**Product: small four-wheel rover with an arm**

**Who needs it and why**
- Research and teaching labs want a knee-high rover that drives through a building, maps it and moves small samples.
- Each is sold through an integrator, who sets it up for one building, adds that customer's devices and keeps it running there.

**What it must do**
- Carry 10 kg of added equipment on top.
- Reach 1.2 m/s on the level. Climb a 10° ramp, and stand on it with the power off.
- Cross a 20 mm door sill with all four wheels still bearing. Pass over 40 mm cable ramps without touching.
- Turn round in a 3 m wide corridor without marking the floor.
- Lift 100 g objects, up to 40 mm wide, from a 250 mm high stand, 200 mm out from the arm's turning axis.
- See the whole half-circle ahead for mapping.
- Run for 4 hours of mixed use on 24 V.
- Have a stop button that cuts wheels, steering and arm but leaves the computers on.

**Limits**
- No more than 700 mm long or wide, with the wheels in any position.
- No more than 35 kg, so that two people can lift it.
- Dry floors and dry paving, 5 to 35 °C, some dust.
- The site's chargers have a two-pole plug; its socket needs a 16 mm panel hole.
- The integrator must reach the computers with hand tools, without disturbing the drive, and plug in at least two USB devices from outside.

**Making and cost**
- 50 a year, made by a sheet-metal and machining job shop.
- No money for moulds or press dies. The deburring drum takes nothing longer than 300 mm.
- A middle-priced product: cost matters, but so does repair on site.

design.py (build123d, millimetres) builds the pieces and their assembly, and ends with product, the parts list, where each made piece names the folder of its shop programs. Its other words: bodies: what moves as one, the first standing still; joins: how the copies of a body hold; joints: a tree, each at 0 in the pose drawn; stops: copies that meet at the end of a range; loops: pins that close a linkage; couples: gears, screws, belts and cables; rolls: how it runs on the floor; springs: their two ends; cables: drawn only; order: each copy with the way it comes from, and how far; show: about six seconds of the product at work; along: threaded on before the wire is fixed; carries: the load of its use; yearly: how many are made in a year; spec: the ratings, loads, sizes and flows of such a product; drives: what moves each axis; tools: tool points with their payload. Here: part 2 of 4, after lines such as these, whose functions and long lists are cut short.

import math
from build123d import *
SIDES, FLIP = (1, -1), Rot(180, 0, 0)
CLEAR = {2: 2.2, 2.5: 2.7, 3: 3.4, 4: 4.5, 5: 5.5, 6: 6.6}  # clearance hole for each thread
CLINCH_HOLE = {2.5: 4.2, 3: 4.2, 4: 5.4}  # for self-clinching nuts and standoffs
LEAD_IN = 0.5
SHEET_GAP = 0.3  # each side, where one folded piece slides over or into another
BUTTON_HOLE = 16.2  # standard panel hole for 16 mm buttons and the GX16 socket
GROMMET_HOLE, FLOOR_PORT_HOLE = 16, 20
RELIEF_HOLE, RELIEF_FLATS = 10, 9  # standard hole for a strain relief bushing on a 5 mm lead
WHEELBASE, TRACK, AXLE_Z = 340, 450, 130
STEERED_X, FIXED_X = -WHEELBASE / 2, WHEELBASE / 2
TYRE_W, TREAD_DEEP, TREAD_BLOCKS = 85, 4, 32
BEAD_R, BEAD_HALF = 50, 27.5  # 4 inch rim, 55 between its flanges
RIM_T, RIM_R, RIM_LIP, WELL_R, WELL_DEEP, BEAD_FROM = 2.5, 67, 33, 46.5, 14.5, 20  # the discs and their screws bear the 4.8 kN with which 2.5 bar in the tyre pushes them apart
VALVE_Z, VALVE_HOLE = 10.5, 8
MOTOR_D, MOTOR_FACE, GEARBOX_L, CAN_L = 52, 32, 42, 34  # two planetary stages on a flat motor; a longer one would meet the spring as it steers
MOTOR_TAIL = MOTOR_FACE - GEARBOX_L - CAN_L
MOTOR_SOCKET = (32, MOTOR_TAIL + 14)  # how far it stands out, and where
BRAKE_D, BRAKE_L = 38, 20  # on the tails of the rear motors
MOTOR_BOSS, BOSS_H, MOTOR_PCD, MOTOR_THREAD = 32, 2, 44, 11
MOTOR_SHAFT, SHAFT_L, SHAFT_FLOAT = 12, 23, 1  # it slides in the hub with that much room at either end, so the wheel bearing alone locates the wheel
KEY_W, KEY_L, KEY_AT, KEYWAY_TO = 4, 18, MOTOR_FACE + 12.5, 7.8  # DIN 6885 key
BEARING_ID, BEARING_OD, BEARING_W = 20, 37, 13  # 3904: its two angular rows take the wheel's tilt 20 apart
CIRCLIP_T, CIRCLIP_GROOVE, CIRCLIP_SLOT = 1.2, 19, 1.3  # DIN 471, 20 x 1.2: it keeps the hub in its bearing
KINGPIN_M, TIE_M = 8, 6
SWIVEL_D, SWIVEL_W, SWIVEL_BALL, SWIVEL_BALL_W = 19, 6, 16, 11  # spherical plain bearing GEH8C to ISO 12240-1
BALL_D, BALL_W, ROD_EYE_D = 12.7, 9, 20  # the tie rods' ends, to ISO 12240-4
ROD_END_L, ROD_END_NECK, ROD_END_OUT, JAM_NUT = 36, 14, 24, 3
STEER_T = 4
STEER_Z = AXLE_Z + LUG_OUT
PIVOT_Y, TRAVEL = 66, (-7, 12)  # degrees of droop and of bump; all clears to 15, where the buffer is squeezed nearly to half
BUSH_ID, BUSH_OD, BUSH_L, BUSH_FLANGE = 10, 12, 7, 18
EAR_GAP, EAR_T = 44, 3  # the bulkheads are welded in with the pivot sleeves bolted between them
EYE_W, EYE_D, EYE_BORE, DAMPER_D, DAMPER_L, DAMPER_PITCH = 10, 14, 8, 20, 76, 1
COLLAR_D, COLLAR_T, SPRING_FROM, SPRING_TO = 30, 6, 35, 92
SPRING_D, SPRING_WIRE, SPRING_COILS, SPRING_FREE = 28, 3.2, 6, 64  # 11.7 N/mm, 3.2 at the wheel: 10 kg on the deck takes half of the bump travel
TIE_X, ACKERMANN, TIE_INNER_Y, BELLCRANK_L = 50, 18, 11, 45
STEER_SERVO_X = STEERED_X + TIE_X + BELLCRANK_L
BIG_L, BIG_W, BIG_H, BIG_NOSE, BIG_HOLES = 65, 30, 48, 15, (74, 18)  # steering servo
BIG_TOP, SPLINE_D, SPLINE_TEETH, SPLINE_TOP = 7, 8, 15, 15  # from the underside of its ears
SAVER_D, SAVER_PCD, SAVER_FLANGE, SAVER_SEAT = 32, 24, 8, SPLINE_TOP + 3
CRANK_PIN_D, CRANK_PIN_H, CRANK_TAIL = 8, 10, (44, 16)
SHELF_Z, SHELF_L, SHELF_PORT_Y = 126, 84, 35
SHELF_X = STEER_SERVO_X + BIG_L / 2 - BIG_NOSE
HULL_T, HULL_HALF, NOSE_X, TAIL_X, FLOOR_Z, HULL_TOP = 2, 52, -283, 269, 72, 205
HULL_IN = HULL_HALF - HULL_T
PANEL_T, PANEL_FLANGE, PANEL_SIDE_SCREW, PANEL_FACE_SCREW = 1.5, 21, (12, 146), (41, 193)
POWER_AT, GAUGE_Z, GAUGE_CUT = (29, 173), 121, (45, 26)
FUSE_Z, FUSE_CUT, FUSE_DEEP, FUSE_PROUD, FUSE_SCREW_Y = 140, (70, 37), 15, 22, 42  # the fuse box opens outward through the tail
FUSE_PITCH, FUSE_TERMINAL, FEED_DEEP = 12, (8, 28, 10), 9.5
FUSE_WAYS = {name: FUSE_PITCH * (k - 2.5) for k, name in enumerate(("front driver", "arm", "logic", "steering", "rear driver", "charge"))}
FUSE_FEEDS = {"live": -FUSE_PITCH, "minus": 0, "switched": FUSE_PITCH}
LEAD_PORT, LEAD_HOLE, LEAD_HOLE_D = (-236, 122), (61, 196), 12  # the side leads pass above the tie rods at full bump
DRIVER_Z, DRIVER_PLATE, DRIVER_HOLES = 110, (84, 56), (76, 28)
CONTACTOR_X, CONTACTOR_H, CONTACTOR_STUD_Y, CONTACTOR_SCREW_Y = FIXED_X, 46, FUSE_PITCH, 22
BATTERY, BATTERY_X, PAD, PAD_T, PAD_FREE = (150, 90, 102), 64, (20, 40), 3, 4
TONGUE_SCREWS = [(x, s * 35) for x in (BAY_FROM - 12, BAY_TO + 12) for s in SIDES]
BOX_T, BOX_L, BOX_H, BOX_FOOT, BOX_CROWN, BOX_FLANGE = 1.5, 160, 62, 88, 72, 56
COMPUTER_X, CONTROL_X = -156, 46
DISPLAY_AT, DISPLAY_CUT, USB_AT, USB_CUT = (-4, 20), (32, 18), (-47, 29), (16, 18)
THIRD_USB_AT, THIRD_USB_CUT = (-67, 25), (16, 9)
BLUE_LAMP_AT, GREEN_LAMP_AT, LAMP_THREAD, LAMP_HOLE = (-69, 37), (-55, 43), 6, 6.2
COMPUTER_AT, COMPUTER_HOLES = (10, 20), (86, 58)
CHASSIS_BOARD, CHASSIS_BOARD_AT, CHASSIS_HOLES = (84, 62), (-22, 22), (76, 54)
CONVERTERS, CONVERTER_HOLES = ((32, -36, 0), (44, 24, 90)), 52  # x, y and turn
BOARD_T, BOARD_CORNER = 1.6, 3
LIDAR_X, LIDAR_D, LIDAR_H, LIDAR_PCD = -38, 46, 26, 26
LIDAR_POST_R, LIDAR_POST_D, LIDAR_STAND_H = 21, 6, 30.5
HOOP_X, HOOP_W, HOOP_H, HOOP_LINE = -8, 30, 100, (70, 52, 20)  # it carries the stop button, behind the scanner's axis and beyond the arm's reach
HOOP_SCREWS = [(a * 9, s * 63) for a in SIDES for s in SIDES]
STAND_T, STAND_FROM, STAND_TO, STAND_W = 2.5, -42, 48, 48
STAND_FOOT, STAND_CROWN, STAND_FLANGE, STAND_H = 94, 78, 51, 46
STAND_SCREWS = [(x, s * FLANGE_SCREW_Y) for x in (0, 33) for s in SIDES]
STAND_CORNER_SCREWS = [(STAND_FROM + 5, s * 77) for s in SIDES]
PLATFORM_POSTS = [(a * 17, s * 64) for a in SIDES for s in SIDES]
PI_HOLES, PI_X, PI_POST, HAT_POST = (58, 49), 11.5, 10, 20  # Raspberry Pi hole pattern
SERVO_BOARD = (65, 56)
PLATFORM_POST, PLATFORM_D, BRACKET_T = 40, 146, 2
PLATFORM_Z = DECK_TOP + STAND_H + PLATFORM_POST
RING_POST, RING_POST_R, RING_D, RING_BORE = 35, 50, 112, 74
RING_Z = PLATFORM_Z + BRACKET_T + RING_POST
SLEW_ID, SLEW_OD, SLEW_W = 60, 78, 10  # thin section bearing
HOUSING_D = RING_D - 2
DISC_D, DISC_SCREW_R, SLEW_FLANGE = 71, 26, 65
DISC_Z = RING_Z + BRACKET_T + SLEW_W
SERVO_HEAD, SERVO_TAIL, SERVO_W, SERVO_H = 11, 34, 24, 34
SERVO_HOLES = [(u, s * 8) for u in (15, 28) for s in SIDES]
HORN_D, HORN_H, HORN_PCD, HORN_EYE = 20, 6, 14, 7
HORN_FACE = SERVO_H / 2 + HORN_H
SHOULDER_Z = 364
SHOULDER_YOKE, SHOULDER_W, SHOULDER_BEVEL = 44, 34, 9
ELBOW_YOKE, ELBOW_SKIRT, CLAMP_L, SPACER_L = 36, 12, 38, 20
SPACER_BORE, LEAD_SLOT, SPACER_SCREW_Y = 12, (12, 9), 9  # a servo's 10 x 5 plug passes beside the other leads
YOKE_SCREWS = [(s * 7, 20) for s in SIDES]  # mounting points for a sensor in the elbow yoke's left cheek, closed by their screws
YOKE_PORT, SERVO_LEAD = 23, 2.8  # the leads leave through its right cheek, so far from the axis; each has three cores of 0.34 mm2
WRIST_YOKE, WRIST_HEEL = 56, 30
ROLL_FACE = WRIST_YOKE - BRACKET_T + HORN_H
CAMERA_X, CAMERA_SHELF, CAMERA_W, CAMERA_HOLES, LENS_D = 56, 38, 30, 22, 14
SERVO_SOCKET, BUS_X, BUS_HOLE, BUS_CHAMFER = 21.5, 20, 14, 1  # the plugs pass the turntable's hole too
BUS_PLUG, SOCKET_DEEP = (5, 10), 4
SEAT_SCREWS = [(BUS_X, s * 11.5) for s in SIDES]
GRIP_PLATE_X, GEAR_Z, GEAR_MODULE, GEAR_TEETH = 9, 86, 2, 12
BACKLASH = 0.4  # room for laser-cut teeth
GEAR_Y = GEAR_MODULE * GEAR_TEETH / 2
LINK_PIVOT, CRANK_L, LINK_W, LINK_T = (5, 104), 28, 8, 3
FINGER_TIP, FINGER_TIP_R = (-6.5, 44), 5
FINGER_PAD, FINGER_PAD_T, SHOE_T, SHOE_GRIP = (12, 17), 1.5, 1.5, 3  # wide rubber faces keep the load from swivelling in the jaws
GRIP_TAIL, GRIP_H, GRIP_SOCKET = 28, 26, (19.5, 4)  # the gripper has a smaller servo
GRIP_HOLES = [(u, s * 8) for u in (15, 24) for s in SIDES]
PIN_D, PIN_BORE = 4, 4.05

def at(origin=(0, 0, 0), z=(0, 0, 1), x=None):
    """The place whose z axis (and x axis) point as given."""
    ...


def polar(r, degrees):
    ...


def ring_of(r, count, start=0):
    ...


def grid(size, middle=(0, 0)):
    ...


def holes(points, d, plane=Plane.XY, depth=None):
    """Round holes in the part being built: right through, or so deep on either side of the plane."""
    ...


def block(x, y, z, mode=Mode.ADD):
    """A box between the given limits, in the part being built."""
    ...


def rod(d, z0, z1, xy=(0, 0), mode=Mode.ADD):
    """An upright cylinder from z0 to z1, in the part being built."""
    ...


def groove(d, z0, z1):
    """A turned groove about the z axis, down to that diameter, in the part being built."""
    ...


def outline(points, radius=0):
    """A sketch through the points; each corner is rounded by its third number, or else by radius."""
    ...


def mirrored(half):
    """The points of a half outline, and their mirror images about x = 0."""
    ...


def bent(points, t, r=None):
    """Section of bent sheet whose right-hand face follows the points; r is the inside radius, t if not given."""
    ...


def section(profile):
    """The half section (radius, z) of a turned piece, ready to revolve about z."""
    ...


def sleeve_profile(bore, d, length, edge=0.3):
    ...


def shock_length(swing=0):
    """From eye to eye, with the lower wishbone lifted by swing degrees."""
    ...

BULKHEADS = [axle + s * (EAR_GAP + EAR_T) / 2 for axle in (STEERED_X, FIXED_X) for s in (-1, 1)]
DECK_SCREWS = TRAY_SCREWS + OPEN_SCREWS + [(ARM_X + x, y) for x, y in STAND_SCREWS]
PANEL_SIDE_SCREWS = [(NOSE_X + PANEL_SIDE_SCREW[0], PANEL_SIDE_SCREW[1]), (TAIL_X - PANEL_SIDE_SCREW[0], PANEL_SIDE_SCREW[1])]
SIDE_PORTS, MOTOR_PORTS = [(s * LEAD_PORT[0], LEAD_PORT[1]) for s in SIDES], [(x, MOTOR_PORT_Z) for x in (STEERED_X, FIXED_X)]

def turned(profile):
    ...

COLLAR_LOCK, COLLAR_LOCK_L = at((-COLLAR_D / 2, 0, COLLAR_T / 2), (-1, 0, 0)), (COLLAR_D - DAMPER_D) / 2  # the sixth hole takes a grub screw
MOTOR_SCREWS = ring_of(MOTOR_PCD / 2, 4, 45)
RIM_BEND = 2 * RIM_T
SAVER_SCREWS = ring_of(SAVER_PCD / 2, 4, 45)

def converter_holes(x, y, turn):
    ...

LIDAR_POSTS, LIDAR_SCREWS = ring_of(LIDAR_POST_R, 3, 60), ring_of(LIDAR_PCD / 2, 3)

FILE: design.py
def make_stop_hoop():
    """Its feet stand on z = 0, over the box's flanges, and the scanner's lead passes between them."""
    edge, heel, crown = HOOP_LINE
    with BuildPart() as hoop:
        extrude(Plane.YZ * bent(mirrored([(-edge, 0), (-heel, 0), (-crown, HOOP_H)]), PANEL_T), amount=HOOP_W / 2, both=True)
        fillet(hoop.edges().filter_by(Axis.Z), 3)
        holes(HOOP_SCREWS, CLEAR[3], depth=2 * PANEL_T)
        holes([(0, 0)], BUTTON_HOLE)
    return hoop.part


def make_lidar_stand():
    with BuildPart() as stand:
        with BuildSketch():
            Circle(LIDAR_POST_R + 3.5)
            Circle(LIDAR_POST_R - 3.5, mode=Mode.SUBTRACT)
        extrude(amount=2)
        for post in LIDAR_POSTS:
            rod(LIDAR_POST_D, 0, LIDAR_STAND_H, post)
        rod(2 * LIDAR_POST_R + 7, LIDAR_STAND_H - 2.5, LIDAR_STAND_H)
        holes(LIDAR_SCREWS, CLEAR[2.5] + 0.2)
        holes(LIDAR_POSTS, 1.7, depth=9.5)  # for tapping screws
    return stand.part


# ---------------------------------------------------------------- arm
PI_POSTS = grid(PI_HOLES, (PI_X, 0))
RING_POSTS, DISC_SCREWS, HORN_HOLES = ring_of(RING_POST_R, 4, 45), ring_of(DISC_SCREW_R, 4)[1:], ring_of(HORN_PCD / 2, 4, 45)
SPACER_SCREWS = [(0, s * SPACER_SCREW_Y) for s in SIDES]
CLAMP_HALF, YOKE_HALF = SERVO_H / 2 + BRACKET_T, HORN_FACE + BRACKET_T


def make_arm_stand():
    with BuildPart() as stand:
        extrude(Plane.YZ * bent([(-STAND_FLANGE, STAND_H), (-STAND_CROWN, STAND_H), (-STAND_FOOT, 0), (STAND_FOOT, 0), (STAND_CROWN, STAND_H), (STAND_FLANGE, STAND_H)], STAND_T), amount=STAND_W / 2, both=True)
        with BuildSketch():
            with Locations(((STAND_FROM + STAND_TO) / 2, 0)):
                RectangleRounded(STAND_TO - STAND_FROM, 2 * (STAND_FOOT - 4 * STAND_T), 5)
        extrude(amount=STAND_T)
        holes(STAND_SCREWS + STAND_CORNER_SCREWS, CLEAR[4], depth=2 * STAND_T)
        holes(PI_POSTS, CLINCH_HOLE[2.5])
        holes(PLATFORM_POSTS, CLINCH_HOLE[4], Plane.XY.offset(STAND_H), 2 * STAND_T)
        holes([p for p in STAND_SCREWS if p[0] == 0], 9, Plane.XY.offset(STAND_H), 2 * STAND_T)  # a driver reaches the screws below
    return stand.part


PLATFORM_PORT = (24, 0)


def make_platform():
    with BuildPart() as platform:
        rod(PLATFORM_D, 0, BRACKET_T)
        holes(PLATFORM_POSTS + RING_POSTS, CLEAR[4])
        holes([(-u, v) for u, v in SERVO_HOLES], CLEAR[2])
        holes([PLATFORM_PORT], GROMMET_HOLE)
    return platform.part


def make_turntable_ring():
    with BuildPart() as ring:
        rod(RING_D, 0, BRACKET_T)
        holes([(0, 0)], RING_BORE)
        holes(RING_POSTS, CLEAR[4])
    return ring.part


HOUSING_BORE = SLEW_OD - 0.03  # a light press; the two rings shut the bearing in
HOUSING_PROFILE = [*sleeve_profile(HOUSING_BORE, HOUSING_D, SLEW_W)[:-1], (HOUSING_BORE / 2 + LEAD_IN, SLEW_W), (HOUSING_BORE / 2, SLEW_W - LEAD_IN)]


def make_bearing_housing():
    with BuildPart() as housing:
        revolve(section(HOUSING_PROFILE), Axis.Z)
        holes(RING_POSTS, CLEAR[4])
    return housing.part


SLEW_TOP, SLEW_RECESS = BRACKET_T + SLEW_W - 0.2, PLATFORM_Z + BRACKET_T + SERVO_H + HORN_H - RING_Z  # the disc bears on the inner ring, not on the hub
SLEW_PROFILE = [(HORN_D / 2 + 0.6, 0), (SLEW_FLANGE / 2 - 0.3, 0), (SLEW_FLANGE / 2, 0.3), (SLEW_FLANGE / 2, BRACKET_T), (SLEW_ID / 2 - 0.01, BRACKET_T), (SLEW_ID / 2 - 0.01, SLEW_TOP - LEAD_IN),
                (SLEW_ID / 2 - LEAD_IN, SLEW_TOP), (3, SLEW_TOP), (3, SLEW_RECESS), (HORN_D / 2 + 0.1, SLEW_RECESS), (HORN_D / 2 + 0.1, LEAD_IN)]


def make_turntable_hub():
    with BuildPart() as hub:
        revolve(section(SLEW_PROFILE), Axis.Z)
        holes(DISC_SCREWS, 3)
        holes(HORN_HOLES, CLEAR[2])
        holes(SEAT_SCREWS, 3)
        holes([(BUS_X, 0)], BUS_HOLE)
        chamfer(hub.edges().filter_by(GeomType.CIRCLE).filter_by(lambda e: abs(e.radius - BUS_HOLE / 2) < 0.01).sort_by(Axis.Z)[0], BUS_CHAMFER)  # the leads bend over this edge
    return hub.part


def make_turntable_disc():
    with BuildPart() as disc:
        rod(DISC_D, 0, BRACKET_T)
        holes(DISC_SCREWS + SEAT_SCREWS, CLEAR[3])
        holes([(0, 0)], HORN_D)  # clears the heads of the horn's screws
        holes([(BUS_X, 0)], BUS_HOLE)
    return disc.part


SEAT_DROP = SHOULDER_Z - DISC_Z - BRACKET_T


def make_shoulder_seat():
    """Holds the shoulder servo on the turntable; the shoulder axis is the y axis."""
    floor, front = -SEAT_DROP, -SERVO_HEAD - BRACKET_T - 0.5
    with BuildPart() as seat:
        extrude(Plane.YZ.offset(SERVO_HEAD) * bent([(-CLAMP_HALF, SERVO_W / 2), (-CLAMP_HALF, floor), (CLAMP_HALF, floor), (CLAMP_HALF, SERVO_W / 2)], BRACKET_T), amount=SERVO_TAIL - SERVO_HEAD - 2)
        fillet(seat.edges().filter_by(Axis.Y).group_by(Axis.Z)[-1], 2)
        extrude(Plane.XZ * bent([(front, SERVO_W / 2), (front, floor), (SERVO_HEAD + 1, floor)], BRACKET_T), amount=CLAMP_HALF - 3 * BRACKET_T, both=True)
        holes(SERVO_HOLES, CLEAR[2], Plane.XZ)
        holes(SEAT_SCREWS, CLEAR[3], Plane.XY.offset(floor), 2 * BRACKET_T)
        holes([(BUS_X, 0)], BUS_HOLE)
    return seat.part


def cheek(width, length):
    """Side view of a yoke that is rounded about its axis and runs up z."""
    with BuildSketch(Plane.XZ) as side:
        Circle(width / 2)
        Rectangle(width, length, align=(Align.CENTER, Align.MIN))
    return side.sketch


def horn_pattern():
    holes(HORN_HOLES, CLEAR[2], Plane.XZ)
    holes([(0, 0)], HORN_EYE, Plane.XZ)


def spacer_pattern(z):
    holes(SPACER_SCREWS, CLEAR[3], Plane.XY.offset(z), 2 * BRACKET_T)
    extrude(Plane.XY.offset(z) * outline(mirrored([(LEAD_SLOT[0] / 2, s * LEAD_SLOT[1] / 2) for s in SIDES]), 2), amount=2 * BRACKET_T, both=True, mode=Mode.SUBTRACT)


def make_shoulder_yoke():
    half = [(YOKE_HALF, -SHOULDER_W / 2), (YOKE_HALF, SHOULDER_YOKE - SHOULDER_BEVEL), (YOKE_HALF - SHOULDER_BEVEL, SHOULDER_YOKE)]
    with BuildPart() as yoke:
        extrude(Plane.YZ * bent(mirrored(half), BRACKET_T), amount=SHOULDER_W / 2, both=True)
        extrude(cheek(SHOULDER_W, SHOULDER_YOKE), amount=YOKE_HALF, both=True, mode=Mode.INTERSECT)
        horn_pattern()
        spacer_pattern(SHOULDER_YOKE)
    return yoke.part


def make_elbow_yoke():
    half, bend = SERVO_W / 2, 2 * BRACKET_T
    with BuildPart() as yoke:
        extrude(Plane.YZ * bent(mirrored([(YOKE_HALF, -half), (YOKE_HALF, ELBOW_YOKE)]), BRACKET_T), amount=half, both=True)
        extrude(cheek(SERVO_W, ELBOW_YOKE), amount=YOKE_HALF, both=True, mode=Mode.INTERSECT)
        extrude(Plane.XZ * bent(mirrored([(half + bend, ELBOW_YOKE - ELBOW_SKIRT), (half + bend, ELBOW_YOKE)]), BRACKET_T), amount=YOKE_HALF - bend - 1, both=True)  # stiffening skirts
        horn_pattern()
        spacer_pattern(ELBOW_YOKE)
        holes(YOKE_SCREWS, CLINCH_HOLE[3], Plane.XZ.offset(YOKE_HALF), 2 * BRACKET_T)
        holes([(0, YOKE_PORT)], LEAD_HOLE_D, Plane.XZ.offset(-YOKE_HALF), 2 * BRACKET_T)
    return yoke.part


def make_servo_clamp():
    with BuildPart() as clamp:
        extrude(Plane.YZ * bent(mirrored([(CLAMP_HALF, SERVO_HEAD), (CLAMP_HALF, CLAMP_L)]), BRACKET_T), amount=SERVO_W / 2, both=True)
        fillet(clamp.edges().filter_by(Axis.Y).group_by(Axis.Z)[0], 2)
        holes([(v, u) for u, v in SERVO_HOLES], CLEAR[2], Plane.XZ)
        with BuildSketch(Plane.XZ.offset(-CLAMP_HALF)):
            with Locations((0, SERVO_SOCKET)):
                RectangleRounded(BUS_PLUG[1] + 1, BUS_PLUG[0] + 1, 1)  # for the servo's plug
        extrude(amount=BRACKET_T, mode=Mode.SUBTRACT)
        spacer_pattern(CLAMP_L)
    return clamp.part


SPACER_PROFILE = sleeve_profile(SPACER_BORE, SERVO_W, SPACER_L, LEAD_IN)


def make_link_spacer():
    with BuildPart() as spacer:
        revolve(section(SPACER_PROFILE), Axis.Z)
        holes(SPACER_SCREWS, 3)
    return spacer.part


CHEEK_SCREWS = [(x, z) for z in (22, 44) for x in (6, -7)]


def make_wrist_cheek():
    half = SERVO_W / 2
    with BuildPart() as plate:
        extrude(outline([(-half, -half, half - 1), (half, -half, half - 1), (half, WRIST_YOKE, 2), (-WRIST_HEEL, WRIST_YOKE, 3), (-half, 20, 20)]), amount=BRACKET_T / 2, both=True)
        holes(HORN_HOLES, CLEAR[2])
        holes([(0, 0)], HORN_EYE)
        holes(CHEEK_SCREWS, CLEAR[3])
    return plate.part


def make_wrist_bridge():
    """It joins the cheeks and carries the roll servo, whose tail points to +x."""
    with BuildPart() as bridge:
        extrude(Plane.YZ * bent(mirrored([(HORN_FACE, CHEEK_SCREWS[0][1] - 6), (HORN_FACE, WRIST_YOKE)]), BRACKET_T), amount=SERVO_W / 2 + 1, both=True)
        fillet(bridge.edges().filter_by(Axis.Y).group_by(Axis.Z)[0], 3)
        with BuildSketch(Plane.XY.offset(WRIST_YOKE)):
            with Locations(((SERVO_TAIL - 17) / 2, 0)):
                RectangleRounded(SERVO_TAIL + 15, SERVO_W + 6, 3)
        extrude(amount=-BRACKET_T)
        holes(CHEEK_SCREWS, CLINCH_HOLE[3], Plane.XZ)
        holes([(0, 0)], HORN_D + 1)
        holes(SERVO_HOLES, CLEAR[2])
    return bridge.part


CAMERA_SCREWS = grid((CAMERA_HOLES, CAMERA_HOLES), (CAMERA_X, 0))


def make_camera_bracket():
    web, foot = SERVO_TAIL + 2 * BRACKET_T, WRIST_YOKE + BRACKET_T
    with BuildPart() as bracket:
        extrude(Plane.XZ * bent([(CAMERA_X + CAMERA_W / 2 + 1, CAMERA_SHELF), (web, CAMERA_SHELF), (web, foot), (SERVO_HOLES[-1][0] - 5, foot)], BRACKET_T), amount=CAMERA_W / 2, both=True)
        fillet(bracket.edges().filter_by(Axis.Z).group_by(Axis.X)[-1], 3)
        holes(SERVO_HOLES[2:] + CAMERA_SCREWS, CLEAR[2])
        holes([(CAMERA_X, 0)], LENS_D + 1)
    return bracket.part


GRIP_SERVO_SCREWS = [(-GEAR_Y - u, GEAR_Z + v) for u, v in GRIP_HOLES if (u, v) != GRIP_HOLES[2]]  # the finger passes over the fourth
GRIP_PIVOTS = [(GEAR_Y, GEAR_Z), *[(s * LINK_PIVOT[0], LINK_PIVOT[1]) for s in SIDES]]


def make_gripper_plate():
    face, neck, half, tail = GRIP_PLATE_X + BRACKET_T, ROLL_FACE + 3 * BRACKET_T, SERVO_W / 2, -GEAR_Y - GRIP_TAIL
    shape = outline([(half, neck), (2 * GEAR_Y - 2, GEAR_Z - 8, 5), (2 * GEAR_Y - 2, GEAR_Z + 6, 5), (10, LINK_PIVOT[1] + 5, 4), (-10, LINK_PIVOT[1] + 5, 4),
                     (-18, GEAR_Z + half + 2, 3), (tail, GEAR_Z + half + 2, 3), (tail, GEAR_Z - half - 1, 3), (-26, GEAR_Z - half - 1, 3), (-half, neck)])
    with BuildPart() as plate:
        extrude(Plane.XZ * bent([(-HORN_D / 2, ROLL_FACE), (face, ROLL_FACE), (face, neck)], BRACKET_T), amount=half, both=True)
        fillet(plate.edges().filter_by(Axis.Z).group_by(Axis.X)[0], 5)
        extrude(Plane.YZ.offset(GRIP_PLATE_X) * shape, amount=BRACKET_T)
        holes(HORN_HOLES, CLEAR[2], Plane.XY.offset(ROLL_FACE), 2 * BRACKET_T)
        holes([(-GEAR_Y, GEAR_Z)], HORN_D + 1, Plane.YZ)
        holes(GRIP_SERVO_SCREWS, CLEAR[2], Plane.YZ)
        holes(GRIP_PIVOTS, 3.1, Plane.YZ)
    return plate.part


def toothed_crank(teeth):
    """A crank along +x with involute teeth at the given angles; the flanks are arcs."""
    base, root, tip = GEAR_Y * math.cos(math.radians(20)), GEAR_Y - 1.2 * GEAR_MODULE, GEAR_Y + 0.85 * GEAR_MODULE
    involute = lambda r: math.degrees(math.tan(a := math.acos(base / r)) - a)
    half = lambda r: 90 / GEAR_TEETH - math.degrees(BACKLASH / 4 / GEAR_Y) + involute(GEAR_Y) - involute(r)
    with BuildSketch() as tooth:
        with BuildLine():
            for s in SIDES:
                ThreePointArc(*[polar(r, s * half(r)) for r in (base, GEAR_Y + 0.3, tip)])
            Line(polar(tip, half(tip)), polar(tip, -half(tip)))
            Polyline(polar(base, half(base)), (0, 0), polar(base, -half(base)))
        make_face()
    with BuildSketch() as crank:
        Circle(root)
        SlotCenterPoint((CRANK_L / 2, 0), (0, 0), LINK_W)
        for angle in teeth:
            add(tooth.sketch, rotation=angle)
    return crank.sketch


TOOTH = 360 / GEAR_TEETH


def make_drive_crank():
    with BuildPart() as crank:
        extrude(toothed_crank([-(k + 2.5) * TOOTH for k in range(5)]), amount=LINK_T)
        holes(HORN_HOLES, CLEAR[2])
        holes([(CRANK_L, 0)], PIN_BORE)
    return crank.part


def make_idler_crank():
    with BuildPart() as crank:
        extrude(toothed_crank([(k + 3) * TOOTH for k in range(4)]), amount=LINK_T)
        holes([(0, 0), (CRANK_L, 0)], PIN_BORE)
    return crank.part


def make_finger_link():
    with BuildPart() as link:
        with BuildSketch():
            SlotCenterPoint((CRANK_L / 2, 0), (0, 0), LINK_W - 0.5)
        extrude(amount=LINK_T)
        holes([(0, 0), (CRANK_L, 0)], PIN_BORE)
    return link.part


FINGER_PIVOTS = [(0, 0), (LINK_PIVOT[0] - GEAR_Y, LINK_PIVOT[1] - GEAR_Z)]


FINGER_LOOP = (FINGER_TIP[0], FINGER_TIP[1] - 2)


def make_finger():
    """+x is away from the other finger, +y toward the tip."""
    knee, tip = Vector(*FINGER_PIVOTS[1]), Vector(*FINGER_TIP)
    with BuildPart() as finger:
        with BuildSketch():
            SlotCenterPoint(knee / 2, knee, LINK_W)
            SlotCenterPoint((knee + tip) / 2, tip, LINK_W - 2)
            with Locations(FINGER_LOOP):
                SlotOverall(FINGER_PAD[1], 2 * FINGER_TIP_R, rotation=90)
                SlotOverall(9, LINK_T, rotation=90, mode=Mode.SUBTRACT)
        extrude(amount=LINK_T / 2, both=True)
        holes(FINGER_PIVOTS, 3)
    return finger.part


def make_finger_shoe():
    """It straddles the inner bar of a fingertip, whose edge lies on z = 0, and backs the pad."""
    half, groove = FINGER_PAD[0] / 2, LINK_T / 2 + 0.1
    with BuildPart() as shoe:
        extrude(Plane.XZ * outline(mirrored([(half, SHOE_T), (half, 0), (groove + SHOE_T, -SHOE_GRIP), (groove, -SHOE_GRIP), (groove, 0)])), amount=FINGER_PAD[1] / 2, both=True)
    return shoe.part


def make_finger_pad():
    with BuildPart() as pad:
        with BuildSketch():
            RectangleRounded(*FINGER_PAD, 1.5)
        extrude(amount=FINGER_PAD_T)
    return pad.part


def bare_board(size, pattern, d):
    with BuildPart() as board:
        with BuildSketch():
            RectangleRounded(*size, BOARD_CORNER)
        extrude(amount=BOARD_T)
        holes(grid(pattern), d)
    return board.part


def make_chassis_board():
    return bare_board(CHASSIS_BOARD, CHASSIS_HOLES, 3.2)


def make_servo_board():
    return bare_board(SERVO_BOARD, PI_HOLES, 2.7)


# ---------------------------------------------------------------- standard parts
HEADS = {"ISO4762": {6: (10, 6), 8: (13, 8)}, "ISO7380": {3: (5.7, 1.65), 4: (7.6, 2.2), 5: (9.5, 2.75)}, "ISO7045": {2: (4, 1.6), 2.5: (5, 2.1)}, "TAPPING": {2.2: (4.2, 1.8)}}


def make_screw(standard, d, length):
    across, high = HEADS[standard][d]
    crown = (across / 2, high, 0.1 * d) if standard == "ISO4762" else (across / 2, high, 0.8 * high)
    with BuildPart() as screw:
        revolve(section([(0, -length), (0.38 * d, -length), (d / 2, 0.12 * d - length), (d / 2, 0), (across / 2, 0), crown, (0, high)]), Axis.Z)
        with BuildSketch(Plane.XY.offset(high)):
            RegularPolygon(0.22 * across, 6)
        extrude(amount=-0.55 * high, mode=Mode.SUBTRACT)
    return screw.part


def make_nut(d, flats, high, collar=0):
    with BuildPart() as nut:
        with BuildSketch():
            RegularPolygon(flats / 2, 6, major_radius=False)
        extrude(amount=high)
        if collar:
            rod(0.92 * flats, high, high + collar)  # it holds the nylon insert
        holes([(0, 0)], d)
    return nut.part


def make_ring(bore, d, length):
    with BuildPart() as ring:
        rod(d, 0, length)
        holes([(0, 0)], bore)
    return ring.part


def make_clinch_nut(d):
    across, high = {3: (6.3, 1.5), 4: (7.9, 2)}[d]
    return turned([(d / 2, -0.9), (CLINCH_HOLE[d] / 2, -0.9), (CLINCH_HOLE[d] / 2, 0), (across / 2, 0), (across / 2, high), (d / 2, high)])


def make_post(d, flats, length, stud, deep):
    """A hexagon standoff; with a stud, that points down."""
    with BuildPart() as post:
        with BuildSketch():
            RegularPolygon(flats / 2, 6, major_radius=False)
        extrude(amount=length)
        rod(d, length - deep, length, mode=Mode.SUBTRACT)
        if stud:
            rod(d, -stud, 0)
        else:
            rod(d, 0, deep, mode=Mode.SUBTRACT)
    return post.part


def make_stepped_screw(shoulder, thread):
    with BuildPart() as screw:
        revolve(section([(0, -thread), (1.5, -thread), (1.5, 0), (PIN_D / 2 - 0.02, 0), (PIN_D / 2 - 0.02, shoulder), (3.25, shoulder), (3.25, shoulder + 2, 0.8), (0, shoulder + 2)]), Axis.Z)
        with BuildSketch(Plane.XY.offset(shoulder + 2)):
            RegularPolygon(1, 6, major_radius=False)
        extrude(amount=-1.5, mode=Mode.SUBTRACT)
    return screw.part


def make_grommet(t, hole=GROMMET_HOLE):
    r, bore, lip = hole / 2, hole / 2 - 2, hole / 2 + 2.2
    return turned([(bore, 2), (lip, 2, 0.8), (lip, 0), (r, 0), (r, -t), (r + 1.3, -t), (r - 0.5, -t - 2), (bore, -t - 2)])


TIE_LEADS = CLAMP_HALF + SERVO_LEAD / 2  # two leads bridge the forearm's spacer on the clamps' faces


def make_cable_tie():
    """Drawn tight round the spacer and the two leads."""
    wide, t, lean = 2.5, 1, math.asin((SERVO_W / 2 - SERVO_LEAD) / TIE_LEADS)
    with BuildPart() as tie:
        with BuildSketch():
            for grown, mode in ((t, Mode.ADD), (0, Mode.SUBTRACT)):
                r = SERVO_W / 2 + grown
                Circle(r, mode=mode)
                add(outline([polar(r, math.degrees(lean)), (0, r / math.sin(lean), SERVO_LEAD + grown), polar(r, 180 - math.degrees(lean))]), mode=mode)
        extrude(amount=wide / 2, both=True)
        with Locations((0, TIE_LEADS + SERVO_LEAD, 0)):
            Box(5, 3.6, 4.7, align=(Align.CENTER, Align.MIN, Align.CENTER))  # its head
    return tie.part


def make_strain_relief():
    r = RELIEF_HOLE / 2 - 0.1
    with BuildPart() as bushing:
        revolve(section([(2.5, 0), (r, 0), (r, -HULL_T - 0.1), (r + 0.6, -HULL_T - 0.1), (r - 0.8, -8.4), (2.5, -8.4)]), Axis.Z)
        Box(2 * RELIEF_HOLE, RELIEF_FLATS - 0.2, 20, mode=Mode.INTERSECT)
        with BuildSketch():
            Circle(6.5)
            Rectangle(13, RELIEF_FLATS + 2.4, mode=Mode.INTERSECT)
        extrude(amount=5.6)
        holes([(0, 0)], 5)
    return bushing.part


def make_grub_screw():
    with BuildPart() as screw:
        revolve(section([(0, 0), (1.5, 0), (1.5, 0.4 - COLLAR_LOCK_L), (1.1, -COLLAR_LOCK_L), (0, -COLLAR_LOCK_L)]), Axis.Z)
        with BuildSketch():
            RegularPolygon(0.75, 6, major_radius=False)
        extrude(amount=-2, mode=Mode.SUBTRACT)
    return screw.part


def make_bush():
    return turned([(BUSH_ID / 2, 1), (BUSH_FLANGE / 2, 1), (BUSH_FLANGE / 2, 0), (BUSH_OD / 2, 0), (BUSH_OD / 2, 1.8 - BUSH_L), (BUSH_OD / 2 - 0.45, 1 - BUSH_L), (BUSH_ID / 2, 1 - BUSH_L)])


def make_key():
    with BuildPart() as key:
        with BuildSketch(Plane.YZ.offset(MOTOR_SHAFT / 2 - 2.5)):
            with Locations((0, KEY_AT)):
                SlotOverall(KEY_L, KEY_W, rotation=90)
        extrude(amount=KEY_W)
    return key.part


def make_circlip():
    inner, back, lug, gap = CIRCLIP_GROOVE / 2, 2.6, 4, 3.6
    across = gap / 2 + lug / 2
    with BuildPart() as clip:
        with BuildSketch() as flat:
            with Locations((0, 0.2 * back)):
                Circle(inner + 0.8 * back)  # it thins toward its lugs
            with Locations(*[(s * across, -0.6 * inner) for s in SIDES]):
                Rectangle(lug, inner + lug, align=(Align.CENTER, Align.MAX))
            Circle(inner + lug, mode=Mode.INTERSECT)
            Circle(inner, mode=Mode.SUBTRACT)
            Rectangle(gap, inner + 2 * lug, align=(Align.CENTER, Align.MAX), mode=Mode.SUBTRACT)
            fillet(flat.vertices(), 0.15 * back)
        extrude(amount=CIRCLIP_T)
        holes([(s * across, -math.sqrt((inner + lug / 2) ** 2 - across**2)) for s in SIDES], 2)  # for the pliers
    return clip.part


def make_sealed_ring():
    """The wheel bearing's outer ring, with its seals sunk below its faces."""
    with BuildPart() as ring:
        add(make_ring(26.2, BEARING_OD, BEARING_W))
        for z in (0, BEARING_W):
            holes([(0, 0)], BEARING_OD - 5, Plane.XY.offset(z), 0.5)
    return ring.part


def make_rod_end():
    """The ball's bore runs along z and the stud points to -x."""
    root, half, r = 2 - ROD_EYE_D / 2, 0.375 * BALL_W, TIE_M / 2
    with BuildPart() as end:
        rod(ROD_EYE_D, -half, half)
        fillet(end.edges().filter_by(GeomType.CIRCLE), 1)
        revolve(outline([(root, 0), (root, 1.1 * r), (-ROD_END_NECK, r), (1 - ROD_END_L, r), (-ROD_END_L, r - 0.7), (-ROD_END_L, 0)]), Axis.X)
        Sphere(BALL_D / 2 + 0.03, mode=Mode.SUBTRACT)
    return end.part


def make_swivel_ring():
    with BuildPart() as ring:
        rod(SWIVEL_D, -SWIVEL_W / 2, SWIVEL_W / 2)
        chamfer(ring.edges().filter_by(GeomType.CIRCLE), 0.3)
        Sphere(SWIVEL_BALL / 2 + 0.03, mode=Mode.SUBTRACT)
    return ring.part


def make_ball(bore, d, wide):
    with BuildPart() as ball:
        Sphere(d / 2)
        Box(2 * d, 2 * d, wide, mode=Mode.INTERSECT)
        holes([(0, 0)], bore)
    return ball.part


# ---------------------------------------------------------------- bought units
SHOULDER_R, SHOULDER_HALF, BULGE_R = 120, 27, 93  # tyre section


def tyre_section(inset, bead_r, toe):
    """The carcass, drawn so much inside its outer skin, down to bead_r."""
    crown, half = AXLE_Z - TREAD_DEEP - inset, BEAD_HALF - inset
    with BuildSketch(Plane.XZ) as carcass:
        with BuildLine():
            shoulders = [(SHOULDER_R - 0.8 * inset, s * (SHOULDER_HALF - 0.6 * inset)) for s in SIDES]
            ThreePointArc(shoulders[0], (crown, 0), shoulders[1])
            for s, shoulder in zip(SIDES, shoulders):
                ThreePointArc(shoulder, (BULGE_R, s * (TYRE_W / 2 - 1 - inset)), (RIM_R - 3 + inset / 2, s * half))
            Polyline((RIM_R - 3 + inset / 2, half), (bead_r + toe, half), (bead_r, half - toe), (bead_r, toe - half), (bead_r + toe, -half), (RIM_R - 3 + inset / 2, -half))
        make_face()
    return carcass.sketch

def make_tyre():
    pitch = 360 / TREAD_BLOCKS
    crown_r = (SHOULDER_HALF**2 + (AXLE_Z - TREAD_DEEP - SHOULDER_R) ** 2) / (2 * (AXLE_Z - TREAD_DEEP - SHOULDER_R))
    rows = []
    for row in range(-2, 3):  # six-sided blocks, each row half a pitch on from the last
        with BuildPart() as knob:
            with BuildSketch(Plane.YZ.offset(crown_r - 2.5)):
                Polygon((11, -3.2), (11, 3.2), (0, 6), (-11, 3.2), (-11, -3.2), (0, -6), align=None)
            extrude(amount=TREAD_DEEP + 2.2)
        rows.append(Rot(0, 0, pitch / 2 * row) * Pos(AXLE_Z - TREAD_DEEP - crown_r, 0, 0) * Rot(0, -10.6 * row, 0) * knob.part)
    for s in SIDES:  # lugs over the shoulders
        with BuildPart() as lug:
            extrude(Plane.XZ * outline([(120.5, s * 32.5), (113.5, s * 39), (102, s * 41.8), (100, s * 37), (113, s * 30)]), amount=8, both=True)
        rows.append(Rot(0, 0, pitch / 2) * lug.part)
    with BuildPart() as tyre:
        revolve(tyre_section(0, BEAD_R, RIM_BEND), Axis.Z)
        add([Rot(0, 0, k * pitch) * knob for knob in rows for k in range(TREAD_BLOCKS)])
        revolve(tyre_section(5, BEAD_R - 4, 1), Axis.Z, mode=Mode.SUBTRACT)
    return tyre.part


def make_tube():
    stem = WELL_R - 9
    with BuildPart() as tube:
        revolve(tyre_section(5.3, BEAD_R + 0.2, 3), Axis.Z)
        with Locations(at(((BEAD_R + 1 + stem) / 2, 0, VALVE_Z), (1, 0, 0))):
            Cylinder(3.4, BEAD_R + 1 - stem)
        revolve(tyre_section(6.8, BEAD_R + 1.7, 2.5), Axis.Z, mode=Mode.SUBTRACT)
        rod(7, VALVE_Z - 3.6, 32, (stem, 0))  # the valve, bent outward
        rod(9, 32, 43, (stem, 0))  # its cap
    return tube.part


SHAFT_ROOT = MOTOR_FACE - 15  # inside the gearbox


def make_gear_motor(braked):
    """Its socket looks along +y."""
    gearbox, can, (reach, socket) = MOTOR_FACE - GEARBOX_L, MOTOR_D / 2 - 1, MOTOR_SOCKET
    with BuildPart() as motor:
        revolve(section([(0, MOTOR_TAIL), (can, MOTOR_TAIL, 8), (can, gearbox), (MOTOR_D / 2, gearbox), (MOTOR_D / 2, MOTOR_FACE, 0.4), (MOTOR_BOSS / 2 - 0.02, MOTOR_FACE),
                         (MOTOR_BOSS / 2 - 0.02, MOTOR_FACE + BOSS_H, 0.4), (MOTOR_SHAFT / 2 + 0.05, MOTOR_FACE + BOSS_H), (MOTOR_SHAFT / 2 + 0.05, SHAFT_ROOT - 0.1), (0, SHAFT_ROOT - 0.1)]), Axis.Z)
        with Locations(at((0, reach, socket), (0, 1, 0))):
            Cylinder(8, reach - can + 3, align=(Align.CENTER, Align.CENTER, Align.MAX))
            Cylinder(6, 8, mode=Mode.SUBTRACT)
        if braked:
            revolve(section([(0, MOTOR_TAIL - BRAKE_L), (BRAKE_D / 2, MOTOR_TAIL - BRAKE_L, 2), (BRAKE_D / 2, MOTOR_TAIL + 2), (0, MOTOR_TAIL + 2)]), Axis.Z)
        holes(MOTOR_SCREWS, 4, Plane.XY.offset(MOTOR_FACE), MOTOR_THREAD)
    return motor.part


def make_motor_shaft():
    r, end = MOTOR_SHAFT / 2 - 0.01, MOTOR_FACE + SHAFT_L
    with BuildPart() as shaft:
        revolve(section([(0, SHAFT_ROOT), (r, SHAFT_ROOT), (r, end - LEAD_IN), (r - LEAD_IN, end), (0, end)]), Axis.Z)
        add(make_key(), mode=Mode.SUBTRACT)
    return shaft.part


SHOCK_L = shock_length()
DROOP, BUMP = shock_length(TRAVEL[0]) - SHOCK_L, SHOCK_L - shock_length(TRAVEL[1])
DAMPER_THREAD = (10, 44)


def damper_eye(z):
    with Locations(at((0, 0, z), (1, 0, 0))):
        Cylinder(EYE_D / 2, EYE_W)
        Cylinder(EYE_BORE / 2, EYE_W, mode=Mode.SUBTRACT)


def make_damper_body():
    with BuildPart() as body:
        revolve(section([(0, 5), (4.8, 5), (4.8, DAMPER_THREAD[0]), (DAMPER_D / 2, DAMPER_THREAD[0], 0.8), (DAMPER_D / 2, DAMPER_L, 1), (3.05, DAMPER_L), (3.05, DAMPER_L - 6), (8.5, DAMPER_L - 6), (8.5, 14), (0, 14)]), Axis.Z)
        damper_eye(0)
    return body.part


def make_damper_rod():
    piston = DAMPER_L - 6 - DROOP
    with BuildPart() as piece:
        revolve(section([(0, piston - 6), (8.45, piston - 6), (8.45, piston), (3, piston), (3, SPRING_TO), (SPRING_D / 2 + 1, SPRING_TO), (SPRING_D / 2 + 1, SPRING_TO + 3), (7, SPRING_TO + 6), (4.8, SPRING_TO + 6), (4.8, SHOCK_L - 5), (0, SHOCK_L - 5)]), Axis.Z)
        damper_eye(SHOCK_L)
    return piece.part


def make_damper_buffer():
    return turned([(3, DAMPER_L + BUMP), (7, DAMPER_L + BUMP), (9, SPRING_TO), (3, SPRING_TO)])


BIG_RISE = STEER_Z - SHELF_Z - STEER_T


def make_steering_servo():
    """The underside of its ears lies on z = 0 and its output is the z axis."""
    middle, top = BIG_L / 2 - BIG_NOSE, BIG_TOP
    with BuildPart() as servo:
        block((-BIG_NOSE, BIG_L - BIG_NOSE), (-BIG_W / 2, BIG_W / 2), (top - BIG_H, top))
        fillet(servo.edges().filter_by(Axis.Z), 2)
        block((middle - 41, middle + 41), (-BIG_W / 2 + 1, BIG_W / 2 - 1), (0, 3))
        holes(grid(BIG_HOLES, (middle, 0)), CLEAR[3])
        rod(SPLINE_D + 0.1, top - 10, top, mode=Mode.SUBTRACT)
    return servo.part


def spline(play=0):
    return outline([polar(SPLINE_D / 2 + play - 0.5 * (k % 2), 180 * k / SPLINE_TEETH) for k in range(2 * SPLINE_TEETH)])


def make_steering_shaft():
    with BuildPart() as shaft:
        rod(SPLINE_D, BIG_TOP - 9.9, BIG_TOP + 0.5)
        extrude(Plane.XY.offset(BIG_TOP) * spline(), amount=SPLINE_TOP - BIG_TOP)
        rod(4, SPLINE_TOP - 9, SPLINE_TOP, mode=Mode.SUBTRACT)
    return shaft.part


def make_servo_saver():
    """A sprung cam between the spline and the flange gives way to a blow on a wheel; drawn shut, as one piece"""
    foot, cam, flange = BIG_TOP + 1, BIG_TOP + 9, BIG_RISE - SAVER_FLANGE
    with BuildPart() as saver:
        revolve(section([(0, foot), (SAVER_D / 2 - 1, foot, 1), (SAVER_D / 2 - 1, cam), (SAVER_D / 2 - 2, cam), (SAVER_D / 2 - 2, flange), (SAVER_D / 2, flange), (SAVER_D / 2, BIG_RISE, 0.5), (0, BIG_RISE)]), Axis.Z)
        extrude(Plane.XY.offset(foot) * spline(0.02), amount=SPLINE_TOP - foot, mode=Mode.SUBTRACT)
        holes([(0, 0)], CLEAR[4])
        rod(CRANK_PIN_D + 0.1, SAVER_SEAT, BIG_RISE, mode=Mode.SUBTRACT)
        holes(SAVER_SCREWS, 4, Plane.XY.offset(BIG_RISE), SAVER_FLANGE - 0.5)
    return saver.part


def make_servo_case(through):
    """The output is the z axis and the tail points to +x."""
    with BuildPart() as case:
        block((-SERVO_HEAD, SERVO_TAIL), (-SERVO_W / 2, SERVO_W / 2), (-SERVO_H / 2, SERVO_H / 2))
        fillet(case.edges().filter_by(Axis.Z).group_by(Axis.X)[0], 5)
        fillet(case.edges().filter_by(Axis.Z).group_by(Axis.X)[-1], 2)
        for s in SIDES:
            holes(SERVO_HOLES, 2, Plane.XY.offset(s * SERVO_H / 2), 5)
            with Locations((SERVO_SOCKET, s * SERVO_W / 2, 0)):
                Box(BUS_PLUG[0], 2 * SOCKET_DEEP, BUS_PLUG[1], mode=Mode.SUBTRACT)  # three-way bus sockets
        if through:
            with Locations((SERVO_SOCKET, 0, SERVO_H / 2)):
                Box(*BUS_PLUG, 2 * SOCKET_DEEP, mode=Mode.SUBTRACT)  # a third one, beside a horn
        rod(6.1, -SERVO_H / 2 if through else 5, SERVO_H / 2, mode=Mode.SUBTRACT)
        holes([(0, 0)], 4, Plane.YZ.offset(-SERVO_HEAD), 0.5)  # status lamp
    return case.part


def make_gripper_servo():
    top, (u, z) = SERVO_H / 2, GRIP_SOCKET
    with BuildPart() as case:
        block((-SERVO_HEAD, GRIP_TAIL), (-SERVO_W / 2, SERVO_W / 2), (top - GRIP_H, top))
        fillet(case.edges().filter_by(Axis.Z), 3)
        holes(GRIP_HOLES, 2, Plane.XY.offset(top), 5)
        with Locations((u, SERVO_W / 2, z)):
            Box(BUS_PLUG[0], 2 * SOCKET_DEEP, BUS_PLUG[1], mode=Mode.SUBTRACT)  # bus socket
        rod(6.1, 5, top, mode=Mode.SUBTRACT)
    return case.part


def make_servo_horn(through):
    with BuildPart() as horn:
        rod(6, 5.1, HORN_FACE)
        rod(9, SERVO_H / 2 + 0.1, HORN_FACE)
        rod(HORN_D, HORN_FACE - 3.6, HORN_FACE)
        holes(HORN_HOLES, 2, Plane.XY.offset(HORN_FACE), 3.6)
        rod(5, HORN_FACE - 1, HORN_FACE, mode=Mode.SUBTRACT)  # the sunk spline screw
        if through:
            rod(6, 0, 6)
            mirror(about=Plane.XY)
    return horn.part


def make_driver():
    with BuildPart() as driver:
        with BuildSketch():
            RectangleRounded(*DRIVER_PLATE, 3)
        extrude(amount=3)
        block((-32, 32), (-20, 20), (3, 22))
        with Locations((0, 0, 22)):
            with GridLocations(7, 0, 8, 1):
                Box(4, 40, 10, mode=Mode.SUBTRACT)  # fins
        for s in SIDES:
            block((-30, 30), (s * 20, s * 27), (3, 14))  # screw terminals: supply, CAN, brake supply, and two motors with their encoders and brakes
        holes(grid(DRIVER_HOLES), CLEAR[3])
    return driver.part


def make_contactor():
    """It is screwed on from below."""
    with BuildPart() as unit:
        block((-17, 17), (-CONTACTOR_SCREW_Y - 6, CONTACTOR_SCREW_Y + 6), (0, 10))
        fillet(unit.edges().filter_by(Axis.Z), 3)
        block((-17, 17), (-18, 18), (0, CONTACTOR_H))
        holes([(0, s * CONTACTOR_SCREW_Y) for s in SIDES], 4, depth=9)
        for s in SIDES:
            rod(5, CONTACTOR_H, CONTACTOR_H + 8, (0, s * CONTACTOR_STUD_Y))
    return unit.part


FUSE_FLANGE, FUSE_BODY = 3, [size - 2 * SHEET_GAP for size in FUSE_CUT]


def make_fuse():
    """The panel's face is z = 0. The blades lie under a clip-on cover outside, and each way has a plus and a minus terminal inside. All leads enter from below."""
    with BuildPart() as box:
        with BuildSketch():
            RectangleRounded(2 * FUSE_SCREW_Y + 10, FUSE_CUT[1] + 8, 4)
        extrude(amount=FUSE_FLANGE)
        with BuildSketch(Plane.XY.offset(-FUSE_DEEP)):
            RectangleRounded(*FUSE_BODY, 3)
        extrude(amount=FUSE_DEEP + FUSE_PROUD)
        fillet(box.edges().group_by(Axis.Z)[-1], 2)
        with Locations(*[(x, 0, -FUSE_DEEP) for x in FUSE_WAYS.values()]):
            Box(*FUSE_TERMINAL, align=(Align.CENTER, Align.CENTER, Align.MAX))
        holes([(x, -FEED_DEEP) for x in FUSE_FEEDS.values()], 7, Plane.XZ.offset(FUSE_BODY[1] / 2), 4)  # clamps for the three feeds
        holes([(s * FUSE_SCREW_Y, 0) for s in SIDES], CLEAR[4])
    return box.part


BATTERY_SOCKET = (65, 32)  # for an XT90 plug


def make_battery():
    with BuildPart() as battery:
        Box(*BATTERY, align=(Align.CENTER, Align.CENTER, Align.MIN))
        fillet(battery.edges(), 4)
        with Locations((*BATTERY_SOCKET, BATTERY[2])):
            Box(10, 21, 8, mode=Mode.SUBTRACT)
    return battery.part


def snap_module(cut, deep, window):
    """A module that snaps into a 1.5 mm panel; the panel's face is z = 0."""
    w, h = cut[0] / 2 - 0.1, cut[1] / 2 - 0.1
    with BuildPart() as module:
        block((-w - 1.6, w + 1.6), (-h - 1.6, h + 1.6), (0, 2))
        block((-w, w), (-h, h), (-deep, 0))
        for s in SIDES:
            extrude(Plane.XZ * outline([(s * w, -PANEL_T), (s * (w + 0.5), -PANEL_T), (s * w, -PANEL_T - 4)]), amount=3, both=True)
        for middle, size, sunk in window:
            with Locations((*middle, 2)):
                Box(*size, 2 * sunk, mode=Mode.SUBTRACT)
    return module.part


STOP_DEEP, POWER_DEEP, CHARGE_DEEP, GAUGE_DEEP, DISPLAY_DEEP, USB_DEEP, LAMP_DEEP, TAG_L = 30, 26, 10, 16, 10, 18, 12, 5  # behind the panel's face


def make_gauge():
    return snap_module(GAUGE_CUT, GAUGE_DEEP, [((0, 0), (38, 19), 0.6)])


def make_display():
    return snap_module(DISPLAY_CUT, DISPLAY_DEEP, [((0, 0), (29, 16), 0.5)])


def make_usb_sockets():
    return snap_module(USB_CUT, USB_DEEP, [((0, s * 4.2), (12.6, 5.2), 9) for s in SIDES])


def make_third_usb_socket():
    return snap_module(THIRD_USB_CUT, USB_DEEP, [((0, 0), (12.6, 5.2), 9)])


JACK_DEEP, JACK_NECK = BOX_T + 10, 3


def make_jack_socket():
    with BuildPart() as jack:
        block((-4.5, 4.5), (-5, 5), (-JACK_DEEP, -BOX_T))
        rod(6, -BOX_T, JACK_NECK)
        rod(3.6, 1 - JACK_DEEP, JACK_NECK, mode=Mode.SUBTRACT)
    return jack.part


def with_tags(profile):
    """A round panel unit with two solder tags on its back."""
    with BuildPart() as unit:
        revolve(section(profile), Axis.Z)
        for s in SIDES:
            block((s * 1.2, s * 1.8), (-1.4, 1.4), (profile[0][1] - TAG_L, profile[0][1]))
    return unit.part


def make_stop_body():
    return with_tags([(0, -STOP_DEEP), (7.4, -STOP_DEEP), (7.4, -10), (8, -10), (8, 0), (14, 0), (14, 3), (11, 8), (6.6, 8), (6.6, 3), (0, 3)])


def make_stop_head():
    return turned([(0, 7), (6.5, 7), (6.5, 13), (14, 13, 1), (14, 24, 4), (0, 25)])


def make_power_button():
    return with_tags([(0, -POWER_DEEP), (7, -POWER_DEEP), (7, -15), (8, -15), (8, 0), (9, 0), (9, 1.2), (8.2, 2), (6.1, 2), (6.1, -3), (0, -3)])


def make_power_cap():
    return turned([(0, -0.5), (6, -0.5), (6, 2.3, 0.3), (0, 2.3)])


def make_charge_socket():
    return with_tags([(0, -CHARGE_DEEP), (8, -CHARGE_DEEP), (8, 0), (9.5, 0), (9.5, 2), (8, 2), (8, 7), (6.3, 7), (6.3, -2), (0, -2)])


def make_lamp():
    return turned([(0, -LAMP_DEEP), (LAMP_THREAD / 2, -LAMP_DEEP), (LAMP_THREAD / 2, 0), (4, 0), (4, 1.2), (2.4, 1.5), (2.4, 4, 2), (0, 4)])


def make_sma_socket():
    return turned([(0, -BOX_T - 8), (2, -BOX_T - 8), (2, -BOX_T - 2), (4.5, -BOX_T - 2), (4.5, -BOX_T), (3.175, -BOX_T), (3.175, 8), (0, 8)])


def make_aerial():
    """It screws on along z and folds up along +x."""
    with BuildPart() as aerial:
        rod(9.5, 3, 21)
        revolve(Plane.XZ * outline([(0, 16), (0, 20.5), (26, 20.5), (86, 19.2, 2.5), (86, 16)]), Axis((0, 0, 16), (1, 0, 0)))
        rod(6.35, 3, 9, mode=Mode.SUBTRACT)
    return aerial.part


def make_converter():
    with BuildPart() as converter:
        with BuildSketch():
            SlotOverall(CONVERTER_HOLES + 10, 12)
        extrude(amount=2)
        block((-21, 21), (-14, 14), (0, 18))
        with Locations((0, 0, 18)):
            with GridLocations(0, 5, 1, 5):
                Box(42, 2.5, 6, mode=Mode.SUBTRACT)
        holes(converter_holes(0, 0, 0), CLEAR[3])
    return converter.part


def make_computer():
    with BuildPart() as computer:
        block((-50, 50), (-36, 36), (0, BOARD_T))
        block((-30, 30), (-22, 22), (BOARD_T, 26))  # heat sink
        rod(38, 20, 26, mode=Mode.SUBTRACT)  # its fan
        rod(16, 20, 25)
        block((-50, -33), (-22, 22), (BOARD_T, 17))  # sockets
        block((33, 50), (-22, 22), (BOARD_T, 17))
        holes(grid(COMPUTER_HOLES), 3.2)
    return computer.part


def make_arm_computer():
    """The middle of its hole pattern is the origin; the sockets look to -x."""
    with BuildPart() as computer:
        block((-52.5, 32.5), (-28, 28), (0, BOARD_T))
        for y, wide, high in ((-18, 16, 13.5), (1, 14, 16), (19, 14, 16)):
            block((-54.5, -35), (y - wide / 2, y + wide / 2), (BOARD_T, BOARD_T + high))
            block((-54.5, -46), (y - 6, y + 6), (BOARD_T + 2, BOARD_T + high - 2), Mode.SUBTRACT)
        block((-5, 10), (-8, 7), (BOARD_T, 10))  # processor and its heat sink
        block((-25, 25), (-27, -22), (BOARD_T, 10))  # pin header
        holes(grid(PI_HOLES), 2.7)
    return computer.part


def make_lidar():
    with BuildPart() as lidar:
        revolve(section([(0, 0), (LIDAR_D / 2, 0, 1), (LIDAR_D / 2, LIDAR_H, 3), (4.05, LIDAR_H), (4.05, LIDAR_H - 10), (0, LIDAR_H - 10)]), Axis.Z)
        holes(LIDAR_SCREWS, 2.5, depth=6.5)
        groove(LIDAR_D - 0.8, LIDAR_H - 4.5, LIDAR_H - 4)  # its cover's seam
        for screw in ring_of(LIDAR_D / 2 - 4.5, 6, 15):  # and the cover's sunk screws
            rod(3.6, LIDAR_H - 1.5, LIDAR_H, screw, Mode.SUBTRACT)
            rod(2.8, LIDAR_H - 1.5, LIDAR_H - 0.4, screw)
    return lidar.part


def make_lidar_head():
    with BuildPart() as head:
        revolve(section([(0, LIDAR_H - 9.9), (4, LIDAR_H - 9.9), (4, LIDAR_H + 0.4), (16, LIDAR_H + 0.4), (16, LIDAR_H + 13, 2.5), (0, LIDAR_H + 13)]), Axis.Z)
        holes([(s * 4.5, LIDAR_H + 6) for s in SIDES], 6, Plane.YZ.offset(-16), 4)  # emitter and receiver
    return head.part


CAMERA_T = 9


def make_camera():
    """Its front lies on z = 0, the lens points to +z and the lead leaves toward -y."""
    with BuildPart() as camera:
        block((-CAMERA_W / 2, CAMERA_W / 2), (-CAMERA_W / 2, CAMERA_W / 2), (-CAMERA_T, 0))
        fillet(camera.edges().filter_by(Axis.Z), 2)
        rod(LENS_D - 2, 0, 12)
        rod(LENS_D, 11, 18)
        rod(LENS_D - 5, 17, 18, mode=Mode.SUBTRACT)
        holes(grid((CAMERA_HOLES, CAMERA_HOLES)), 2, depth=5)
        holes([(0, -CAMERA_T / 2)], 4, Plane.XZ.offset(CAMERA_W / 2), SOCKET_DEEP)
    return camera.part


USB_HUB, USB_HUB_AT = (20, 58, 11), (COMPUTER_X + 70, -8)


def make_usb_hub():
    with BuildPart() as hub:
        Box(*USB_HUB, align=(Align.CENTER, Align.CENTER, Align.MIN))
        fillet(hub.edges().filter_by(Axis.Y), 2.5)
    return hub.part


def make_usb_plug():
    with BuildPart() as plug:
        block((-8, 8), (USB_HUB[1] / 2, USB_HUB[1] / 2 + 30), (1.5, 9.5))
        fillet(plug.edges().filter_by(Axis.Y), 2)
    return plug.part


# ---------------------------------------------------------------- where each copy goes, and in what order
# Every screw that goes into metal without a lock nut is set with medium threadlocker.
PLACES, BODIES = {}, {"frame": []}
JOINS, JOINTS, LOOPS, STOPS, SPRINGS, DRIVES, COUPLES, WHEELS = [], [], [], [], [], [], [], []
UP, DOWN, AFT, FORE = (0, 0, 1), (0, 0, -1), (1, 0, 0), (-1, 0, 0)


def point(place, *local):
    return [round(v, 4) for v in (place * Pos(*local)).position]


def way(place, *local):
    return [round(v, 6) for v in (place * Pos(*(local or UP))).position - place.position]


def copy(piece, place, body="frame"):
    PLACES.setdefault(piece, []).append(place)
    name = f"{piece}-{len(PLACES[piece])}"
    BODIES.setdefault(body, []).append(name)
    return name


def put(names, come_from=UP, travel=40):
    return {"put": [names] if isinstance(names, str) else list(names), "from": list(come_from), "travel": travel}


def fit(piece, places, body="frame", travel=15, into=None):
    """Like copies that go in along their own z axes; into: the copy that they are pressed into."""
    steps = {}
    for place in places:
        name = copy(piece, place, body)
        steps.setdefault(tuple(way(place)), []).append(name)
        if into:
            JOINS.append([name, into, "press"])
    return [put(names, direction, travel) for direction, names in steps.items()]


def thread_in(names, *moves):
    """Copies that reach their places by several straight moves, given from there outward."""
    return {"put": [names] if isinstance(names, str) else list(names), "path": [list(move) for move in moves]}


def group(name, steps, come_from=UP, travel=60):
    return [{"group": name, "steps": steps}, put("@" + name, come_from, travel)]


def on(place, points, z=0, down=False):
    """Places at the points of a frame, at height z, looking up or down its z axis."""
    return [place * Pos(*p, z) * (FLIP if down else Pos()) for p in points]


def hinge(name, parent, child, place, axis=UP, **more):
    JOINTS.append({"name": name, "type": "hinge", "on": parent, "moves": child, "at": point(place, 0, 0, 0), "axis": way(place, *axis), **more})


def drive(joint, pair, rated, peak, speed, brake=False):
    DRIVES.append({"joint": joint, "by": list(pair), "rated": rated, "peak": peak, "speed": speed, "brake": brake})


def hull_side(piece, s):
    side = copy(piece, Pos())
    steps = [put(side)]
    steps += fit("Clinch nut M4", on(Pos(), [p for p in DECK_SCREWS if p[1] * s > 0], HULL_TOP - HULL_T, True), into=side)
    steps += fit("Clinch nut M4", [at((x, s * HULL_IN, z), (0, -s, 0)) for x, z in PANEL_SIDE_SCREWS], into=side)
    steps += fit("Clinch nut M4", [at((x, s * PANEL_FACE_SCREW[0], PANEL_FACE_SCREW[1]), inward) for x, inward in ((NOSE_X + HULL_T, AFT), (TAIL_X - HULL_T, FORE))], into=side)
    return side, group(piece.lower(), steps, (0, s, 0), 70)


def hull():
    """The welded hull: short MIG fillets."""
    floor, tail = copy("Floor", Pos()), copy("Tail floor", Pos())
    nuts = lambda points, plate: fit("Clinch nut M4", on(Pos(), points, FLOOR_Z + HULL_T), into=plate)
    frames = [at((x, 0, 0), AFT, (0, 1, 0)) for x in BULKHEADS]
    bulkheads = [copy("Bulkhead", place) for place in frames]
    (right, right_steps), (left, left_steps) = hull_side("Right side", 1), hull_side("Left side", -1)
    shelves = [copy("Servo shelf", Pos(SHELF_X, 0, SHELF_Z)), copy("Toe plate", Pos(FIXED_X + TIE_X, 0, STEER_Z))]
    JOINS.extend([b, plate, "weld"] for b, plate in zip(bulkheads, (floor, floor, tail, tail)))
    JOINS.extend([piece, side, "weld"] for piece in (floor, tail, *bulkheads, *shelves) for side in (left, right))
    steps = [put(floor), *nuts(TONGUE_SCREWS[:2], floor), put(bulkheads[:2]), *right_steps, *group("tail floor", [put(tail), *nuts(TONGUE_SCREWS[2:], tail)], DOWN)]
    steps += [put(bulkheads[2:] + shelves, (0, -1, 0), 70), *left_steps]
    outward = lambda x: math.copysign(1, x) * (1 if abs(x) > FIXED_X else -1)  # away from the axle
    steps += fit("Ear grommet", [at((x + outward(x) * EAR_T / 2, s * LEAD_HOLE[0], LEAD_HOLE[1]), (outward(x), 0, 0)) for x in BULKHEADS for s in SIDES], travel=8)
    guards = [copy("Window guard", place) for place in frames]
    JOINS.extend([guard, bulkhead, "snap"] for guard, bulkhead in zip(guards, bulkheads))
    steps += [thread_in(guards[0], (-10, 0, 0), (0, 0, -20), (-100, 0, 0)), thread_in(guards[1:], (-10, 0, 0), (0, 0, 80))]  # the first through the open nose
    steps += fit("Shelf grommet", on(STEER_SERVO, [(0, s * SHELF_PORT_Y) for s in SIDES]), travel=10)
    for place in [at((x, s * HULL_HALF, z), (0, s, 0), AFT) for s in SIDES for x, z in MOTOR_PORTS]:
        steps += snap_in("Strain relief", place, right if place.position.Y > 0 else left)
    return steps + fit("Hull grommet", [at((x, s * HULL_HALF, z), (0, s, 0)) for s in SIDES for x, z in SIDE_PORTS], travel=8)


STEER_SERVO = Pos(STEER_SERVO_X, 0, SHELF_Z + STEER_T)
